We supply fittings to heating and cooling installers, who need to change a circulating pump without draining the system. We want a DN25 ball valve to stand on each side of the pump, 20,000 a year.

1. It carries heating or chilled water, with or without glycol, at -10 to 110 °C and 16 bar. The shell must stand a 24 bar test without yielding.
2. Shut, it holds 16 bar from either side with the pump removed.
3. One end joins 28 mm copper tube to EN 1057 with the fitter's press tool. A joint left unpressed must show itself by leaking when the system is filled.
4. The other end seals on the pump's flat gasket. The pump's own one-piece G 1 1/2 union nut pulls it up with as much as 5 kN. The nut's thread core is 44.85 mm, its shoulder is 3 mm thick with a bore of 41 to 42 mm, and it must go onto the finished valve on site. The fitter must be able to hold the valve against the nut.
5. Fully open, it loses no more than 2 kPa at 2.5 m³/h.
6. Length is at most 135 mm and mass at most 0.8 kg. Apart from the handle and its mounting, nothing is more than 50 mm across, so that ordinary pipe insulation covers it.
7. The handle works outside 25 mm of insulation, stays within 85 mm of the pipe's axis and swings within 45 mm of its own.
8. A quarter turn clockwise shuts it, against stops that cannot pinch a finger. Handle, drive and stops bear 5 N m. The handle shows open or shut at a glance and carries a red mark.
9. The spindle seal needs no retightening, and pressure cannot eject the spindle even with the handle off.

We have machining, assembly and pressure testing in house. Foundries, forges, bar and tube stockists, press shops, moulders, platers and suppliers of seals and fasteners are all within reach.

## Design

**What the water and the fitter load**

Two cases govern the strength. With the pump removed, the shut ball carries 16 bar on one side only. On the 24.5 mm circle where it seals, that is 1.6 × π/4 × 24.5² = 754 N. The fitter adds 5 N m at the handle and up to 5 kN through the union nut. The 24 bar shell test is mild for metal walls of 1.6 mm and more, so access, sealing and the nut shape the valve more than pressure does.

**A 20 mm port inside a 50 mm envelope**

A port as wide as the 25 mm waterway would lose least. In the same proportions, its ball would grow to about 41 mm and the barrel, with the same walls, to about 50 mm, and the joint's flange would then break the 50 mm limit. I take a 20 mm port in a 33 mm ball. The barrel is 42 mm across and the flange 45 mm.

At 2.5 m³/h the water runs at 2.2 m/s in the port, a velocity head of 2.4 kPa. The 2 kPa allowance is therefore 0.8 of a head. A funnel narrows the way from 25 to 20 mm, and cones open it again to 25 and then 29.5 mm.

**Where to open the body**

The ball has to get in somewhere. Loading it from the pump end would need a mouth over 33 mm. That would leave at most 3.5 mm of gasket face inside the 40 mm edge, and no neck slim enough for the nut to tilt on. So the valve splits on the tube side, and a separate end piece carries the press socket.

The end piece screws in on M36 x 1.5 until its flange meets the body. That metal stop fixes the distance between the seats. A 33.5 x 1.5 O-ring sits in a 1.2 mm gap behind the thread, squeezed by 20%, and anaerobic compound locks the thread.

**A collar that lets a closed nut on**

A round 44 mm collar cannot pass a 41 mm nut, and a collar that could pass it would give the nut nothing to pull on. A loose split ring would work, but it is one more part to lose on site.

Instead, two bowed flats, 18.3 mm from the axis and leaning 16 degrees, cut the 44 mm collar into a wide lower lobe and a narrow upper one. The nut hooks behind the lower lobe, dips into a hollow 1.3 mm deep under the neck, and swings over the upper lobe. A 40 mm step and a pad on top of the neck then centre it.

The price is bearing area. About 115 mm² is left under a 41 mm nut and 76 mm² under a 42 mm one. At 5 kN the latter averages 5000/76 = 66 MPa, and I estimate nearly 90 MPa on the upper lobe, close to the proof stress of the cast bronze. The thread's core also lets the nut sit (44.85 − 44)/2 = 0.4 mm off centre, which I estimate takes that lobe to about 150 MPa. A 36 mm hexagon on the body takes the spanner that holds the valve.

**A ball that floats onto its seat**

Bearings for the ball would add parts and bores, and 754 N does not need them. The ball floats between two PTFE seats. Each is squeezed by 0.04 mm at the ball and 0.04 mm at the pocket floor, so pockets, seats and ball are held to 0.02 mm. Under full pressure the downstream seat bears 754/157 = 4.8 MPa on its face.

The stem's 4.9 mm tang turns the ball through a 5 mm slot. The slot lies along the pipe when the valve is shut, so the ball can move onto either seat. A 3 mm vent joins the slot to the port, so the open valve traps no water round the ball.

**A stem that cannot leave**

The stem goes in from inside. Its 16 mm collar is wider than the 12 mm bore, and it bears on a PTFE washer. Pressure lifts it with 1.6 × π/4 × 12² = 181 N, with or without the handle. Two 9 x 1.8 O-rings, squeezed by 17%, seal it without a gland nut.

**A handle above the insulation**

A lever on one side only, about 40 mm long and pushed at 36 mm, would need 5000/36 = 139 N for 5 N m. A T-grip of the same radius needs half of that at each end. The grip is 81 mm long, and its underside starts 57 mm above the pipe's axis.

Two flats on the stem drive the handle and keep it in line with the port. At 5 N m their edges press on the plastic with 5000/(11.2 × 9.7²/6) = 28 MPa. The 0.1 mm of play narrows the contact, and I estimate 55 MPa there, close to what hot polyamide bears. Inside the handle's neck, two ribs meet two lugs on the body at open and at shut, where no finger reaches.

**Materials and processes at 20,000 a year**

- **Body and end piece:** phosphor bronze, sand cast over one core each, then turned from both ends. The parting runs through the body's axis and boss, and two of the hexagon's corners lie on it. The hexagons and the flange's rim stay as cast.
- **Ball:** phosphor bronze turned from cast tube, then slotted, vented and polished.
- **Stem:** brass C360 bar, turned and milled.
- **Seats and thrust washer:** turned from PTFE tube.
- **Handle:** glass-filled polyamide (PA6-GF30), moulded with cores from above and below only. This asks for draft, and for windows where the cap's hooks catch.
- **Cap:** red ABS, with two slides in the mould for the hooks.
- **Bought:** EPDM rings, an M4 x 10 screw and its washer. Both are stainless, because condensate can gather round them on chilled lines.

**Order of assembly**

1. Push one seat into the body.
2. Put the washer and greased O-rings on the stem, pass it in through the barrel and push it up into its bore.
3. Slide the ball onto the tang in the shut position, then turn both open.
4. Fit the second seat, the body O-ring and the press ring to the end piece, and screw it home.
5. Pressure test the valve.
6. Fit the handle, washer and screw, then snap in the cap.

**Check against the brief**

1. *Service and shell:* strength met by calculation. Away from the notch in the socket, the highest hoop stress at 24 bar is at the press groove, 2.4 × 33.8/(2 × 1.85) = 22 MPa. The notch's 0.9 mm wall would see 2.4 × 31/(2 × 0.9) = 41 MPa, and the bronze yields above 100 MPa. EPDM and PTFE suit glycol and these temperatures. The ABS cap on a 110 °C line, and the brass tang in aggressive water, are to be tested; the remedies are a polyamide cap and dezincification-resistant brass.
2. *Shut at 16 bar, either side:* to be tested, also cold after running hot, since PTFE creeps. Water warming in the shut chamber must lift a seat's lip to escape, which I expect to take some tens of bar. The body can bear it: even 100 bar would put only 10 × 36.4/(2 × 2.8) = 65 MPa of hoop stress in its wall at the joint's O-ring. That the lip lifts below 100 bar stays open until tested; if it doesn't, the seats need a thinner lip.
3. *Press joint:* the socket is 28.2 mm by 24 mm deep. A notch past the ring is there to leak until pressed; it thins the wall to about 0.9 mm, outside the seal. Leaking, closing and the fit of the jaws are to be tested.
4. *Union nut:* 41 to 42 mm bores should hook on, with almost nothing to spare at 41 mm. To be tested with sample nuts, as is sealing on the 3.1 mm of gasket face left at the flats. At 5 kN a 42 mm nut off centre is likely to yield the upper lobe: the body needs a stronger bronze, and then a test at that pull. The spanner hold is met by the hexagon.
5. *Flow loss:* to be tested.
6. *Size and mass:* met at 119 mm long and 45 mm across. Mass is estimated at 0.71 kg.
7. *Handle room:* met. The grip stands about 35 mm above the flange, the top is at 74.5 mm and the swing radius is 40.5 mm.
8. *Turning:* 90 degrees clockwise, a grip in line with the port, covered stops and the red cap are met. The 5 N m is met by calculation in the metal parts other than the ball; the handle's plastic socket and stop ribs are to be tested hot, and a socket that gives needs a metal insert. The weakest place in the metal is the ball's slot, at about 60 MPa, which I expect to start yielding near 9 N m. That assumes even contact: the 0.1 mm of play loads the tang's edges harder, so the slot may yield there sooner. It is to be tested at 5 N m, and a slot that gives needs a ball of stronger bronze. The cap has 0.2 mm of play.
9. *Stem:* retention is met by the collar. There is no gland to tighten; wear of the rings is to be tested.
The volume of 20,000 a year suits these processes.

design.py (build123d, millimetres) builds the pieces and their assembly, and ends with product, the parts list, where each made piece names the folder of its shop programs. Its other words: bodies: what moves as one, the first standing still; joins: how the copies of a body hold; joints: a tree, each at 0 in the pose drawn; holds_by: the pair that keeps a setting, or hand, or load; stops: copies that meet at the end of a range; order: each copy with the way it comes from, and how far; show: about six seconds of the product at work; stands: false if it is held, hung or bolted down; mounted: what a wall, door or bench holds; yearly: how many are made in a year; spec: the ratings, loads, sizes and flows of such a product; turn: leaves its place by turning.

FILE: design.py
"""Pump isolation ball valve DN25, PN 16: 28 mm press socket x collar for a G 1 1/2 union nut."""
from math import radians, tan

from build123d import *


# X runs along the pipe and Z up the stem; places are measured from the centre of the ball.
LENGTH = 119
ON_BASE = (Align.CENTER, Align.CENTER, Align.MIN)
PLAY = 0.05  # comes off machined pieces that run or slip in

# Ball and seats
BALL_D, BALL_LENGTH, BALL_EDGE_R, PORT_D = 33, 25.4, 0.8, 20
SLOT_W, SLOT_Z = 5, 12.5  # across the port, so that the shut ball floats
VENT_D = 3  # through the slot's floor: joins the chamber to the open port
SEAT_D, SEAT_FRONT, SEAT_BACK, SEAT_CHAMFER = 27, 11, 15.5, 0.4
SEAT_SQUEEZE = 0.04  # by the ball, and again by the pocket's floor; pockets, seats and ball are held to 0.02
SEAT_DISH = 0.1  # line pressure lays the back flat; water that swells in the shut chamber bends the lip off the ball
POCKET_X = SEAT_FRONT + 0.5

# Joint between body and end piece
JOINT_X = -19
THREAD_D, THREAD_PITCH, THREAD_END = 36, 1.5, -6  # M36 x 1.5
SPIGOT_END, RELIEF_D, RELIEF_W, LAND_W = -8.7, 34, 2.3, 1.5
JOINT_RING_D, JOINT_CORD = 33.5, 1.5  # O-ring, stretched onto the thread's relief
GLAND_D, GLAND_DEPTH = 36.4, LAND_W + RELIEF_W
LEAD_IN, LEAD_ANGLE = 1.7, 20  # opens wider than the ring; the spigot's land keeps the ring behind it

# Body
BARREL_D, BARREL_END, TAPER_END = 42, 10.5, 16.5
CHAMBER_D, CHAMBER_END = THREAD_D - THREAD_PITCH, 7.5
BODY_HEX, BODY_HEX_END = 36, 29
NECK_D = 33.5
PAD_X, PAD_W, PAD_Z, PAD_SLOPE = 32, 19, 12, 20  # its foot, inside the neck
NUT_BORE = 41  # the least shoulder bore of a G 1 1/2 union nut that hooks on
STEP_D, STEP_X = NUT_BORE - 1, 47.5  # centres the nut
COLLAR_D, COLLAR_X, FACE_X = 44, 49.5, 53.5  # passes the 44.85 core of a G 1 1/2 nut (ISO 228)
FACE_D, FACE_BEVEL = 40, 2.3
COLLAR_FLAT, COLLAR_FLAT_R, COLLAR_LEAN = 18.3, 55, 16  # two bowed flats narrow the upper lobe
HOLLOW_X, HOLLOW_DEPTH = 37.5, 1.3  # under the neck: the nut's shoulder dips in here to swing over the upper lobe
HOLLOW_R, HOLLOW_BLEND = 22, 12  # across and along the neck
MOUTH_D = 29.5
MOUTH_DEPTH, WATERWAY_D, WATERWAY_X = 8, 25, 26
BOSS_D, BOSS_TOP = 24, 22.5
TURRET_D, TURRET_Z, LUG_Z = 21, 28.5, 32.5  # two lugs stop the handle
RECESS_D, RECESS_Z, RECESS_LEAD = 17, 19.8, 0.4  # for the stem's collar

# End piece
SOCKET_X = FACE_X - LENGTH
SOCKET_D = 31.5
TUBE_BORE, TUBE_DEPTH, TUBE_STOP_D = 28.2, 24, 25  # for 28 mm tube to EN 1057
BEAD_D, BEAD_X, BEAD_R, BEAD_FLANK = 37.5, -55.4, 3.5, 60
PRESS_RING_D, PRESS_CORD = 28, 3  # as sold: the fitter's jaws squeeze it onto the tube
RING_GROOVE_D, RING_GROOVE_W, RING_GROOVE_R = 33.8, 3.8, 1.4
BYPASS_D, BYPASS_DEPTH = 4, 0.4  # a notch past the ring: the joint leaks on test until it is pressed
BYPASS_X, BYPASS_LEAN = BEAD_X - 0.3, 42  # it runs out toward the mouth
BYPASS_AT = Location((BYPASS_X, 0, (BYPASS_D - RING_GROOVE_D) / 2 - BYPASS_DEPTH), (0, BYPASS_LEAN - 90, 0))
SHOULDER_D, SHOULDER_X = 35, -37.8
END_HEX, END_HEX_CORNERS, END_HEX_X = 39, 43, -35.5
END_HEX_TURN = 23  # where the hexagon stands when the thread is tight
FLANGE_D, FLANGE_X = 45, -22
AXIS_Z = FLANGE_D / 2
FUNNEL_X = (-30, -20)  # from the tube's bore down to the port

# Stem
STEM_D, STEM_TOP, STEM_FLATS = 12, 44, 7
WASHER_T, WASHER_BORE, STEM_COLLAR_D, STEM_COLLAR_T = 1, 12.1, 16, 2
STEM_COLLAR_Z = RECESS_Z - WASHER_T - STEM_COLLAR_T
TANG_Z, TANG_W = SLOT_Z + 0.5, SLOT_W - 2 * PLAY
STEM_RING_D, STEM_CORD, STEM_GROOVE_W, STEM_RING_Z = 9, 1.8, 2.4, (22.2, 25.6)  # O-rings 9 x 1.8
FLATS_Z, FLATS_PLAY = LUG_Z - 0.5, 0.1
SCREW_D, SCREW_PITCH, SCREW_LENGTH, SCREW_WASHER_T = 4, 0.7, 10, 0.8
TAP_DEPTH, DRILL_DEPTH, SCREW_SINK, SCREW_HOLE = 9, 12, 4.6, 4.5

# Handle
DRAFT, LEAST_DRAFT, WALL = 1, 0.7, 2.5
SLEEVE_Z, SLEEVE_D, SLEEVE_TOP_D = 23, 26.2, 27.6
GRIP_R, GRIP_W, SIDE_R = 40.3, 28.4, 200  # ends and bowed sides are arcs
UNDER_Z, UNDER_RISE, FLARE_R, END_R = 57.1, 6, 6, 8
PARTING_Z, RIM_Z, RIM_W = 70.4, 71.9, 1.3
SEAM = 0.15  # the rim stands proud of the grip along the parting
NOTCH_Z = 67  # the open underside runs out through the ends at this height
WEB_Z, WEB_T = 62, 2
WEB = [(WEB_Z, 27, 3), (NOTCH_Z, 36, 3)]  # its underside: height, radius, corner
HUB_Z, HUB_D, FLOOR_Z = LUG_Z + 0.3, 16.5, STEM_TOP + WALL
HUB_BORE = STEM_D + 0.2  # only the flats bear
STOP_T, STOP_Z = 4.5, TURRET_Z + 0.5

# Cap
CAP_TOP, CAP_T = 74.5, 3.2
CAP_PLAY = 0.2  # round the cap and over its barbs
CAP_Z, CAP_W = CAP_TOP - CAP_T, GRIP_W - 2 * (RIM_W + CAP_PLAY)
PANEL_DEPTH, PANEL_INSET, PANEL_R = 0.3, 3.7, (25.3, 27.9, 36.3)
ARROW_X = 34.5
ARROW = [(0, 3.6), (-1, 1.4), (-0.4, 1.4), (-0.4, -1.4), (-1, -1.4)]  # one side of it
HOOK_X, HOOK_W, HOOK_T, BARB, BARB_LEAD = 22, 8, 1.2, 0.7, 2.2  # HOOK_X is each hook's outer face
CATCH_Z = WEB_Z - CAP_PLAY

# Turned outlines: (place along the axis, radius), and the radius of the corner where it is rounded.
BEAD_CROWN = BEAD_R * tan(radians(BEAD_FLANK / 2)) + 0.1
BEAD_FOOT = BEAD_CROWN + (BEAD_D - SOCKET_D) / 2 / tan(radians(BEAD_FLANK))
COLLAR = [(FACE_X, FACE_D / 2), (FACE_X - FACE_BEVEL, COLLAR_D / 2, 2), (COLLAR_X, COLLAR_D / 2)]
STEP = [(STEP_X, STEP_D / 2), (COLLAR_X, STEP_D / 2, 0.4)]
MOUTH = [(FACE_X, MOUTH_D / 2 + 0.4), (FACE_X - 0.4, MOUTH_D / 2), (FACE_X - MOUTH_DEPTH, MOUTH_D / 2),
         (FACE_X - MOUTH_DEPTH - 4, WATERWAY_D / 2)]
CHAMBER = [(JOINT_X, GLAND_D / 2 + LEAD_IN * tan(radians(LEAD_ANGLE))), (JOINT_X + LEAD_IN, GLAND_D / 2), (JOINT_X + GLAND_DEPTH, GLAND_D / 2),
           (JOINT_X + GLAND_DEPTH + 0.2, THREAD_D / 2), (THREAD_END, THREAD_D / 2), (THREAD_END, CHAMBER_D / 2),
           (CHAMBER_END, CHAMBER_D / 2), (POCKET_X, SEAT_D / 2), (SEAT_BACK, SEAT_D / 2), (SEAT_BACK, PORT_D / 2),
           (SEAT_BACK + 3, PORT_D / 2), (WATERWAY_X, WATERWAY_D / 2)]
SOCKET = [(SOCKET_X, SOCKET_D / 2 - 0.3), (SOCKET_X + 0.3, SOCKET_D / 2), (BEAD_X - BEAD_FOOT, SOCKET_D / 2, 1.2),
          (BEAD_X - BEAD_CROWN, BEAD_D / 2, BEAD_R), (BEAD_X + BEAD_CROWN, BEAD_D / 2, BEAD_R),
          (BEAD_X + BEAD_FOOT, SOCKET_D / 2, 1.2), (SHOULDER_X, SOCKET_D / 2, 1.2), (SHOULDER_X, SHOULDER_D / 2)]
SOCKET_BORE = [(SOCKET_X, TUBE_BORE / 2 + 0.4), (SOCKET_X + 0.8, TUBE_BORE / 2), (SOCKET_X + TUBE_DEPTH, TUBE_BORE / 2),
               (SOCKET_X + TUBE_DEPTH, TUBE_STOP_D / 2), (FUNNEL_X[0], TUBE_STOP_D / 2), (FUNNEL_X[1], PORT_D / 2)]
SPIGOT = [(SPIGOT_END, THREAD_D / 2 - 1), (SPIGOT_END - 1, THREAD_D / 2), (JOINT_X + GLAND_DEPTH, THREAD_D / 2),
          (JOINT_X + GLAND_DEPTH, RELIEF_D / 2), (JOINT_X + LAND_W, RELIEF_D / 2), (JOINT_X + LAND_W, GLAND_D / 2 - PLAY),
          (JOINT_X, GLAND_D / 2 - PLAY), (JOINT_X, FLANGE_D / 2)]
SPIGOT_BORE = [(SPIGOT_END, SEAT_D / 2 + 1.5), (-POCKET_X, SEAT_D / 2), (-SEAT_BACK, SEAT_D / 2), (-SEAT_BACK, PORT_D / 2)]
SEAT_R, SEAT_HEEL = (SEAT_D - PLAY) / 2, SEAT_BACK + SEAT_SQUEEZE
SEAT = [(SEAT_FRONT, SEAT_R), (SEAT_HEEL - SEAT_CHAMFER, SEAT_R), (SEAT_HEEL, SEAT_R - SEAT_CHAMFER), (SEAT_HEEL - SEAT_DISH, PORT_D / 2)]
SHANK_R = (STEM_D - PLAY) / 2
STEM = [(STEM_TOP, SHANK_R - 0.5), (STEM_TOP - 1, SHANK_R), (RECESS_Z - WASHER_T, SHANK_R),
        (RECESS_Z - WASHER_T, STEM_COLLAR_D / 2), (TANG_Z, STEM_COLLAR_D / 2)]


def outline(points, close=False):
    """A line through the points, with its corners rounded."""
    radii = [p[2] if len(p) > 2 else 0 for p in points]
    with BuildLine() as line:
        FilletPolyline([p[:2] for p in points], radius=radii if close else radii[1:-1], close=close)
    return line.wire()


def section(points, plane=Plane.XY):
    """Half of a turned shape: on Plane.XY about X, on Plane.ZX about Z."""
    return plane * Face(outline(points, close=True))


def plan(inset, end_inset=None):
    """The grip seen from above, drawn in by inset."""
    with BuildSketch() as sketch:
        Circle(GRIP_R - (inset if end_inset is None else end_inset))
        for side in (1, -1):
            with Locations((0, side * (SIDE_R - GRIP_W / 2))):
                Circle(SIDE_R - inset, mode=Mode.INTERSECT)
    return sketch.sketch


def drafted(height, angle=DRAFT):
    return height * tan(radians(angle))


def collar_flats():
    """What the two leaning flats take off the collar."""
    with BuildSketch() as kept:
        Circle(COLLAR_D)
        for angle in (COLLAR_LEAN, 180 - COLLAR_LEAN):
            with PolarLocations(COLLAR_FLAT_R - COLLAR_FLAT, 1, angle + 180):
                Circle(COLLAR_FLAT_R, mode=Mode.INTERSECT)
    with BuildPart() as flats:
        with BuildSketch(Plane.YZ.offset(STEP_X - 3)):
            Circle(COLLAR_D / 2 + 5)
            add(kept.sketch, mode=Mode.SUBTRACT)
        extrude(amount=15)
    return flats.part


def pad(diameter):
    """The tongue on top of the neck, turned over to that diameter."""
    with BuildPart() as tongue:
        with BuildSketch(Plane.XY.offset(PAD_Z)), Locations((PAD_X, 0)):
            SlotOverall(LENGTH, PAD_W, align=(Align.MIN, Align.CENTER))
        extrude(amount=diameter / 2 - PAD_Z + 1, taper=PAD_SLOPE)
        Cylinder(diameter / 2, 2 * COLLAR_X, rotation=(0, 90, 0), mode=Mode.INTERSECT)
    return tongue.part


def make_body():
    with BuildPart() as hexagon:
        with BuildSketch(Plane.YZ.offset(BARREL_END - 2)) as flats:
            RegularPolygon(BODY_HEX / 2, 6, major_radius=False, rotation=30)
            fillet(flats.vertices(), 4)
        extrude(amount=BODY_HEX_END)
        revolve(section([(0, 0), (0, BARREL_D / 2), (BODY_HEX_END - 2.5, BARREL_D / 2), (BODY_HEX_END, NECK_D / 2 - 1.5),
                         (BODY_HEX_END, 0)]), Axis.X, mode=Mode.INTERSECT)
        fillet(hexagon.edges().filter_by_position(Axis.X, BODY_HEX_END - 2.5, BODY_HEX_END - 0.8), 1)
    with BuildPart() as body:
        revolve(section([(JOINT_X, 0), (JOINT_X, BARREL_D / 2), (BARREL_END, BARREL_D / 2, 6), (TAPER_END, NECK_D / 2, 5),
                         (COLLAR_X, NECK_D / 2), (COLLAR_X, 0)]), Axis.X)
        Cylinder(BOSS_D / 2, LUG_Z, align=ON_BASE)
        fillet(body.edges(Select.NEW), 2.5)
        add(hexagon)
        blends = body.edges(Select.NEW).sort_by(Axis.X)
        fillet(blends[:-1], 3)
        fillet(body.edges().filter_by(GeomType.CIRCLE).sort_by_distance(blends[-1] @ 0.5)[0], 1.5)
        add(pad(STEP_D))
        fillet(body.edges(Select.NEW).filter_by_position(Axis.X, PAD_X, STEP_X), 1.8)
        revolve(section([(STEP_X - 4, 0), (STEP_X - 4, NECK_D / 2 - 0.1), (STEP_X - 1.6, NECK_D / 2 - 0.1, 3), *STEP, *COLLAR[::-1],
                         (FACE_X, 0)]), Axis.X)
        add(collar_flats(), mode=Mode.SUBTRACT)
        with Locations((HOLLOW_X, 0, HOLLOW_R + HOLLOW_DEPTH - NECK_D / 2)):
            Torus(HOLLOW_R + HOLLOW_BLEND, HOLLOW_BLEND, rotation=(0, -90, 0), mode=Mode.SUBTRACT)
        revolve(section([(JOINT_X, 0), *CHAMBER, *MOUTH[::-1], (FACE_X, 0)]), Axis.X, mode=Mode.SUBTRACT)
        # Turret under the handle, with two lugs left standing
        with BuildSketch(Plane.XY.offset(BOSS_TOP)):
            Circle(BOSS_D)
            Circle(TURRET_D / 2, mode=Mode.SUBTRACT)
        extrude(amount=LUG_Z, mode=Mode.SUBTRACT)
        with BuildSketch(Plane.XY.offset(TURRET_Z)):
            with PolarLocations(0, 2), Locations((-STOP_T / 2, STOP_T / 2)):
                Rectangle(BOSS_D, BOSS_D, align=(Align.MIN, Align.MAX))
        extrude(amount=LUG_Z, mode=Mode.SUBTRACT)
        # Stem bore, with the recess for the stem's collar and a lead-in for the O-rings
        revolve(section([(0, 0), (0, RECESS_D / 2), (RECESS_Z, RECESS_D / 2), (RECESS_Z, STEM_D / 2 + RECESS_LEAD),
                         (RECESS_Z + RECESS_LEAD * tan(radians(60)), STEM_D / 2), (LUG_Z, STEM_D / 2), (LUG_Z, 0)], Plane.ZX),
                Axis.Z, mode=Mode.SUBTRACT)
    return body.part


def make_end_piece():
    with BuildPart() as end:
        with BuildSketch(Plane.YZ.offset(END_HEX_X)):
            RegularPolygon(END_HEX / 2, 6, major_radius=False, rotation=30)
        extrude(amount=JOINT_X - END_HEX_X)
        revolve(section([(END_HEX_X, 0), (END_HEX_X, END_HEX / 2 - 1), (END_HEX_X + 1.5, END_HEX_CORNERS / 2, 2),
                         (JOINT_X, END_HEX_CORNERS / 2), (JOINT_X, 0)]), Axis.X, mode=Mode.INTERSECT)
        revolve(section([(SOCKET_X, 0), *SOCKET, (FLANGE_X - 1, SHOULDER_D / 2), (FLANGE_X, FLANGE_D / 2, 0.8), *SPIGOT[::-1],
                         (SPIGOT_END, 0)]), Axis.X)
        revolve(section([(SOCKET_X, 0), *SOCKET_BORE, *SPIGOT_BORE[::-1], (SPIGOT_END, 0)]), Axis.X, mode=Mode.SUBTRACT)
        with BuildSketch() as groove:
            with Locations((BEAD_X, RING_GROOVE_D / 2)):
                RectangleRounded(RING_GROOVE_W, 2 * PRESS_CORD, RING_GROOVE_R, align=(Align.CENTER, Align.MAX))
        revolve(axis=Axis.X, mode=Mode.SUBTRACT)
        with Locations(BYPASS_AT):
            Sphere(BYPASS_D / 2, mode=Mode.SUBTRACT)
            Cylinder(BYPASS_D / 2, TUBE_BORE / 2, align=ON_BASE, mode=Mode.SUBTRACT)
    return end.part


def make_ball():
    with BuildPart() as ball:
        with BuildSketch() as wall:
            Circle(BALL_D / 2)
            with Locations((0, PORT_D / 2)):
                Rectangle(BALL_LENGTH, BALL_D, align=(Align.CENTER, Align.MIN), mode=Mode.INTERSECT)
            fillet(wall.vertices().group_by(Axis.Y)[-1], BALL_EDGE_R)
        revolve(axis=Axis.X)
        with Locations((0, 0, SLOT_Z)):
            Box(SLOT_W, BALL_D, BALL_D, align=ON_BASE, mode=Mode.SUBTRACT)
            Hole(VENT_D / 2, SLOT_Z)
    return ball.part


def make_seat():
    with BuildPart() as seat:
        with BuildSketch():
            Polygon(*SEAT[::-1], (SEAT_FRONT, PORT_D / 2), align=None)
            Circle(BALL_D / 2 - SEAT_SQUEEZE, mode=Mode.SUBTRACT)
        revolve(axis=Axis.X)
    return seat.part


def make_stem():
    with BuildPart() as stem:
        revolve(section([(STEM_TOP, 0), *STEM, (TANG_Z, 0)], Plane.ZX), Axis.Z)
        with BuildSketch(Plane.ZX):
            with Locations(*[(z, STEM_RING_D / 2) for z in STEM_RING_Z]):
                Rectangle(STEM_GROOVE_W, STEM_D, align=(Align.CENTER, Align.MIN))
        revolve(axis=Axis.Z, mode=Mode.SUBTRACT)
        with BuildSketch(Plane.XY.offset(STEM_COLLAR_Z)):  # tang
            with PolarLocations(TANG_W / 2, 2):
                Rectangle(STEM_D, 2 * STEM_D, align=(Align.MIN, Align.CENTER))
        extrude(amount=TANG_Z - STEM_COLLAR_Z, mode=Mode.SUBTRACT)
        with BuildSketch(Plane.XY.offset(STEM_TOP)):  # flats, tapered like the handle's socket so that they bear all along
            with PolarLocations((STEM_FLATS - FLATS_PLAY) / 2, 2, 90):
                Rectangle(STEM_D, STEM_D, align=(Align.MIN, Align.CENTER))
        extrude(amount=FLATS_Z - STEM_TOP, taper=LEAST_DRAFT, mode=Mode.SUBTRACT)
        with Locations((0, 0, STEM_TOP)):
            Hole((SCREW_D - SCREW_PITCH) / 2, DRILL_DEPTH)
            CounterSinkHole(SCREW_D / 2, SCREW_SINK / 2, TAP_DEPTH, 90)
    return stem.part


def make_thrust_washer():
    with BuildPart() as washer:
        Cylinder(STEM_COLLAR_D / 2, WASHER_T, align=ON_BASE)
        Hole(WASHER_BORE / 2)
    return washer.part


def between_sides(inset, draft):
    """The room between the grip's bowed sides, drawn in by inset at the parting, widening upward by draft."""
    with BuildPart() as room:
        Cylinder(2 * GRIP_R, CAP_TOP, align=ON_BASE)
        for side in (1, -1):
            with Locations((0, side * (SIDE_R - GRIP_W / 2))):
                Cone(SIDE_R - inset - drafted(PARTING_Z, draft), SIDE_R - inset + drafted(CAP_TOP - PARTING_Z, draft), CAP_TOP,
                     align=ON_BASE, mode=Mode.INTERSECT)
    return room.part


def handle_hollow():
    """What the upper half of the mould forms: the trough, the cap's seat, the screw's well and the hooks' windows."""
    with BuildPart() as hollow:
        revolve(section([(WEB_Z + WEB_T, 0), *[(z + WEB_T, r - 0.5, corner) for z, r, corner in WEB],
                         (NOTCH_Z + WEB_T, GRIP_R - WALL, 0.5), (RIM_Z, GRIP_R - WALL + 0.1), (RIM_Z, 0)], Plane.ZX), Axis.Z)
        add(between_sides(WALL, LEAST_DRAFT), mode=Mode.INTERSECT)
        with BuildSketch(Plane.XY.offset(CAP_Z)) as seat:
            add(plan(RIM_W))
            fillet(seat.vertices(), 1)
        extrude(amount=RIM_Z - CAP_Z)
        well = SLEEVE_D / 2 - WALL + 0.4
        revolve(section([(STEM_TOP, 0), (STEM_TOP, SCREW_HOLE / 2), (FLOOR_Z, SCREW_HOLE / 2), (FLOOR_Z, well, 1),
                         (CAP_Z - 1, well + drafted(CAP_Z - FLOOR_Z)), (CAP_Z - 1, 0)], Plane.ZX), Axis.Z)
        with BuildSketch(Plane.XY.offset(WEB_Z)):
            with PolarLocations(HOOK_X + 0.1, 2):
                Rectangle(HOOK_T + BARB + 0.7, HOOK_W + 0.6, align=(Align.MAX, Align.CENTER))
        extrude(amount=WEB_T)
    return hollow.part

def make_handle():
    with BuildPart() as channel:  # the grip is open below
        low = UNDER_Z - 10
        revolve(section([(low, SLEEVE_TOP_D / 2), (WEB_Z, SLEEVE_TOP_D / 2 + drafted(WEB_Z - low)), *WEB, (NOTCH_Z, GRIP_R + 1),
                         (low, GRIP_R + 1)], Plane.ZX), Axis.Z)
        add(between_sides(WALL + 0.2, -LEAST_DRAFT), mode=Mode.INTERSECT)
        fillet([e for e in channel.edges() if abs(e.center().X) < SLEEVE_D / 2 and e.bounding_box().size.Z > 10], 0.7)
    with BuildPart() as room:  # inside the sleeve: the hub, its ribs and the two stops are left standing
        bore = TURRET_D / 2 + 0.5
        revolve(section([(SLEEVE_Z, 0), (SLEEVE_Z, bore), (STEM_TOP, bore - drafted(STEM_TOP - SLEEVE_Z, LEAST_DRAFT)),
                         (STEM_TOP, HUB_D / 2 + drafted(STEM_TOP - HUB_Z)), (HUB_Z, HUB_D / 2), (HUB_Z, 0)], Plane.ZX), Axis.Z)
        with BuildSketch(Plane.XY.offset(STOP_Z)), PolarLocations(STEM_D / 2 + 0.5, 2):
            Rectangle(bore - STEM_D / 2, STOP_T - 2 * drafted(LUG_Z - STOP_Z, LEAST_DRAFT), align=(Align.MIN, Align.CENTER))
        extrude(amount=STEM_TOP - STOP_Z, taper=-LEAST_DRAFT, mode=Mode.SUBTRACT)
        with BuildSketch(Plane.XY.offset(HUB_Z)):
            Rectangle(WEB_T, SLEEVE_D)
        extrude(amount=STEM_TOP - HUB_Z, taper=-LEAST_DRAFT, mode=Mode.SUBTRACT)
        for z, grow in ((STEM_TOP, 0), (HUB_Z, drafted(STEM_TOP - HUB_Z, LEAST_DRAFT))):
            with BuildSketch(Plane.XY.offset(z)):
                Circle(HUB_BORE / 2 + grow)
                Rectangle(HUB_D, STEM_FLATS + 2 * grow, mode=Mode.INTERSECT)
        loft()
    with BuildPart() as handle:
        tip = GRIP_R - drafted(PARTING_Z - UNDER_Z)
        revolve(section([(SLEEVE_Z, 0), (SLEEVE_Z, SLEEVE_D / 2, 0.5), (UNDER_Z, SLEEVE_TOP_D / 2, FLARE_R),
                         (UNDER_Z + (tip - SLEEVE_TOP_D / 2) * tan(radians(UNDER_RISE)), tip, END_R), (PARTING_Z, GRIP_R), (PARTING_Z, 0)],
                        Plane.ZX), Axis.Z)
        add(between_sides(0, LEAST_DRAFT), mode=Mode.INTERSECT)
        sides = handle.faces().filter_by(lambda f: abs(f.center().Y) > GRIP_W / 3)
        fillet([e for e in sides.edges() if e.center().Z < PARTING_Z - 0.1], 1.8)
        with BuildSketch(Plane.XY.offset(PARTING_Z)) as rim:
            add(plan(-SEAM))
            fillet(rim.vertices(), 1.8 + SEAM)
        extrude(amount=RIM_Z - PARTING_Z)
        fillet(handle.edges().group_by(Axis.Z)[-1], 1.2)
        add([handle_hollow(), channel.part, room.part], mode=Mode.SUBTRACT)
    return handle.part


def make_cap():
    with BuildPart() as cap:
        with BuildSketch(Plane.XY.offset(CAP_Z)) as plate:
            add(plan((GRIP_W - CAP_W) / 2))
            fillet(plate.vertices(), 2)
        extrude(amount=CAP_T)
        fillet(cap.edges().group_by(Axis.Z)[-1], 1.8)
        with BuildSketch(Plane.XY.offset(CAP_TOP)) as panels:
            add(plan(PANEL_INSET, end_inset=GRIP_R - PANEL_R[2]))
            Circle(PANEL_R[1], mode=Mode.SUBTRACT)
            fillet(panels.vertices(), 0.8)
            add(plan(PANEL_INSET, end_inset=GRIP_R - PANEL_R[0]))
            fillet(panels.vertices().filter_by_position(Axis.X, -PANEL_R[0], PANEL_R[0]), 3)
            with PolarLocations(ARROW_X, 2):
                Polygon(*ARROW, *[(-x, -y) for x, y in ARROW], align=None, mode=Mode.SUBTRACT)
        extrude(amount=-PANEL_DEPTH, mode=Mode.SUBTRACT)
        with BuildSketch(Plane.XZ):  # snap hooks
            back, tip = HOOK_X - HOOK_T, CATCH_Z - BARB_LEAD
            Polygon((HOOK_X, CAP_Z), (back - 0.2, CAP_Z), (back, tip), (HOOK_X - 0.2, tip), (HOOK_X + BARB, CATCH_Z - 0.4),
                    (HOOK_X + BARB, CATCH_Z), (HOOK_X, CATCH_Z), align=None)
            mirror(about=Plane.YZ)
        extrude(amount=HOOK_W / 2, both=True)
        fillet([e for wire in cap.faces().sort_by(SortBy.AREA)[-1].inner_wires() for e in wire.edges()], 0.6)
    return cap.part


def make_ring(bore, cord):
    with BuildPart() as ring:
        Torus((bore + cord) / 2, cord / 2)
    return ring.part


def make_screw():
    with BuildPart() as screw:  # ISO 4762
        Cylinder(3.5, SCREW_D, align=ON_BASE)
        Cylinder(SCREW_D / 2, SCREW_LENGTH, rotation=(180, 0, 0), align=ON_BASE)
        with BuildSketch(Plane.XY.offset(SCREW_D)):
            RegularPolygon(1.5, 6, major_radius=False)
        extrude(amount=-2.2, mode=Mode.SUBTRACT)
    return screw.part


def make_screw_washer():
    with BuildPart() as washer:  # ISO 7089
        Cylinder(4.5, SCREW_WASHER_T, align=ON_BASE)
        Hole(4.3 / 2)
    return washer.part


if __name__ == "__main__":
    centre = Location((0, 0, AXIS_Z))
    seat, stem_ring = make_seat(), make_ring(STEM_RING_D, STEM_CORD)
    assembly = Compound(children=[
        centre * make_body(),  # Body-1
        centre * Rot(X=END_HEX_TURN) * make_end_piece(),  # End piece-1
        centre * make_ball(),  # Ball-1
        centre * seat,  # Seat-1
        centre * Rot(Z=180) * seat,  # Seat-2
        centre * make_stem(),  # Stem-1
        centre * Pos(Z=RECESS_Z - WASHER_T) * make_thrust_washer(),  # Thrust washer-1
        *[centre * Pos(Z=z) * stem_ring for z in STEM_RING_Z],  # Stem O-ring
        centre * Pos(X=JOINT_X + LAND_W + RELIEF_W / 2) * Rot(Y=90) * make_ring(JOINT_RING_D, JOINT_CORD),  # Body O-ring-1
        centre * Pos(X=BEAD_X) * Rot(Y=90) * make_ring(PRESS_RING_D, PRESS_CORD),  # Press ring-1
        centre * make_handle(),  # Handle-1
        centre * Pos(Z=FLOOR_Z) * make_screw_washer(),  # Washer-1
        centre * Pos(Z=FLOOR_Z + SCREW_WASHER_T) * make_screw(),  # Screw-1
        centre * make_cap(),  # Cap-1
    ])

CENTRE, UP, LEFT, RIGHT = [0, 0, AXIS_Z], [0, 0, 1], [-1, 0, 0], [1, 0, 0]
product = {
    "name": "Pump ball valve DN25 with T-handle and press socket",
    "yearly": 20000,
    "pieces": {
        "Body": {"folder": "body", "material": "phosphor bronze", "finish": "bronze",
                 "threads": [{"male": False, "d": THREAD_D, "pitch": THREAD_PITCH, "from": [JOINT_X + GLAND_DEPTH, 0, 0], "to": [THREAD_END, 0, 0]}]},
        "End piece": {"folder": "end_piece", "material": "phosphor bronze", "finish": "bronze",
                      "threads": [{"male": True, "d": THREAD_D, "pitch": THREAD_PITCH, "from": [SPIGOT_END, 0, 0], "to": [JOINT_X + GLAND_DEPTH, 0, 0]}]},
        "Ball": {"folder": "ball", "material": "phosphor bronze", "finish": "bronze"},
        "Seat": {"folder": "seat", "material": "PTFE", "finish": "white plastic"},
        "Stem": {"folder": "stem", "material": "brass C360", "finish": "brass"},
        "Thrust washer": {"folder": "thrust_washer", "material": "PTFE", "finish": "white plastic"},
        "Handle": {"folder": "handle", "material": "PA6-GF30", "finish": "#384044 plastic"},
        "Cap": {"folder": "cap", "material": "ABS", "finish": "#f0282a plastic"},
        "Stem O-ring": {"bought": "ORING 9x1.8", "material": "rubber EPDM"},
        "Body O-ring": {"bought": "ORING 33.5x1.5", "material": "rubber EPDM"},
        "Press ring": {"bought": "ORING 28x3", "material": "rubber EPDM"},
        # Screw and washer are stainless A2: on chilled lines, condensate gathers round them on the brass stem
        "Screw": {"bought": "ISO4762 M4x10", "material": "stainless steel 304", "finish": "stainless steel"},
        "Washer": {"bought": "ISO7089 M4", "material": "stainless steel 304", "finish": "stainless steel"},
    },
    # The ball turns with the stem, but when shut it also floats along the tang onto the far seat
    "bodies": {"housing": ["Body-1", "End piece-1"],
               "rotor": ["Ball-1", "Stem-1", "Stem O-ring-1", "Stem O-ring-2", "Handle-1", "Washer-1", "Screw-1", "Cap-1"]},
    "joins": [["Cap-1", "Handle-1", "snap"], ["End piece-1", "Body-1", "glue"], ["Screw-1", "Stem-1", "glue"]],
    "joints": [{"name": "turn", "type": "hinge", "on": "housing", "moves": "rotor", "at": CENTRE, "axis": UP, "range": [-90, 0],
                "holds_by": ["Stem O-ring-1", "Body-1"]}],  # both stem rings and both seats hold it by friction
    "stops": [{"joint": "turn", "at": angle, "between": ["Handle-1", "Body-1"]} for angle in (-90, 0)],
    "order": [
        {"put": ["Body-1"]},
        {"put": ["Seat-1"], "from": LEFT, "travel": 40},
        {"group": "stem", "steps": [{"put": ["Stem-1"]},
                                    {"put": ["Thrust washer-1"], "from": UP, "travel": 30},
                                    {"put": ["Stem O-ring-1", "Stem O-ring-2"], "from": UP, "travel": 25}]},
        {"put": ["@stem"], "path": [[0, 0, -27.7], [-35, 0, 0]]},
        {"put": ["Ball-1"], "turn": {"at": CENTRE, "axis": UP, "angle": -90}, "from": LEFT, "travel": 40},
        {"group": "end", "steps": [{"put": ["End piece-1"]},
                                   {"put": ["Body O-ring-1"], "from": RIGHT, "travel": 15},
                                   {"put": ["Seat-2"], "from": RIGHT, "travel": 15},
                                   {"put": ["Press ring-1"], "from": LEFT, "travel": 15}]},
        {"put": ["@end"], "from": LEFT, "travel": 20},  # screwed in until its flange seats
        {"put": ["Handle-1"], "from": UP, "travel": 25},
        {"put": ["Washer-1"], "from": UP, "travel": 30},
        {"put": ["Screw-1"], "from": UP, "travel": 40},
        {"put": ["Cap-1"], "from": UP, "travel": 15},
    ],
    "show": [{"move": {"turn": -90}, "seconds": 2.5}, {"move": {"turn": -90}, "seconds": 1}, {"move": {"turn": 0}, "seconds": 2.5}],
    "stands": False,
    "mounted": ["Body-1", "End piece-1"],  # held by the pump's union nut and the pressed tube
    "spec": {
        "size": [LENGTH, None, AXIS_Z + CAP_TOP],
        "loads": [{"in": "Body-1", "bar": 16}, {"in": "End piece-1", "bar": 16}, {"joint": "turn", "newton_metres": 5}],
        "flows": [{"of": "water", "bar": 16, "in": [SOCKET_X + 2, 0, AXIS_Z], "out": [FACE_X - 2, 0, AXIS_Z],
                   "open": {"turn": 0}, "shut": {"turn": -90}, "bore": PORT_D}],
    },
}
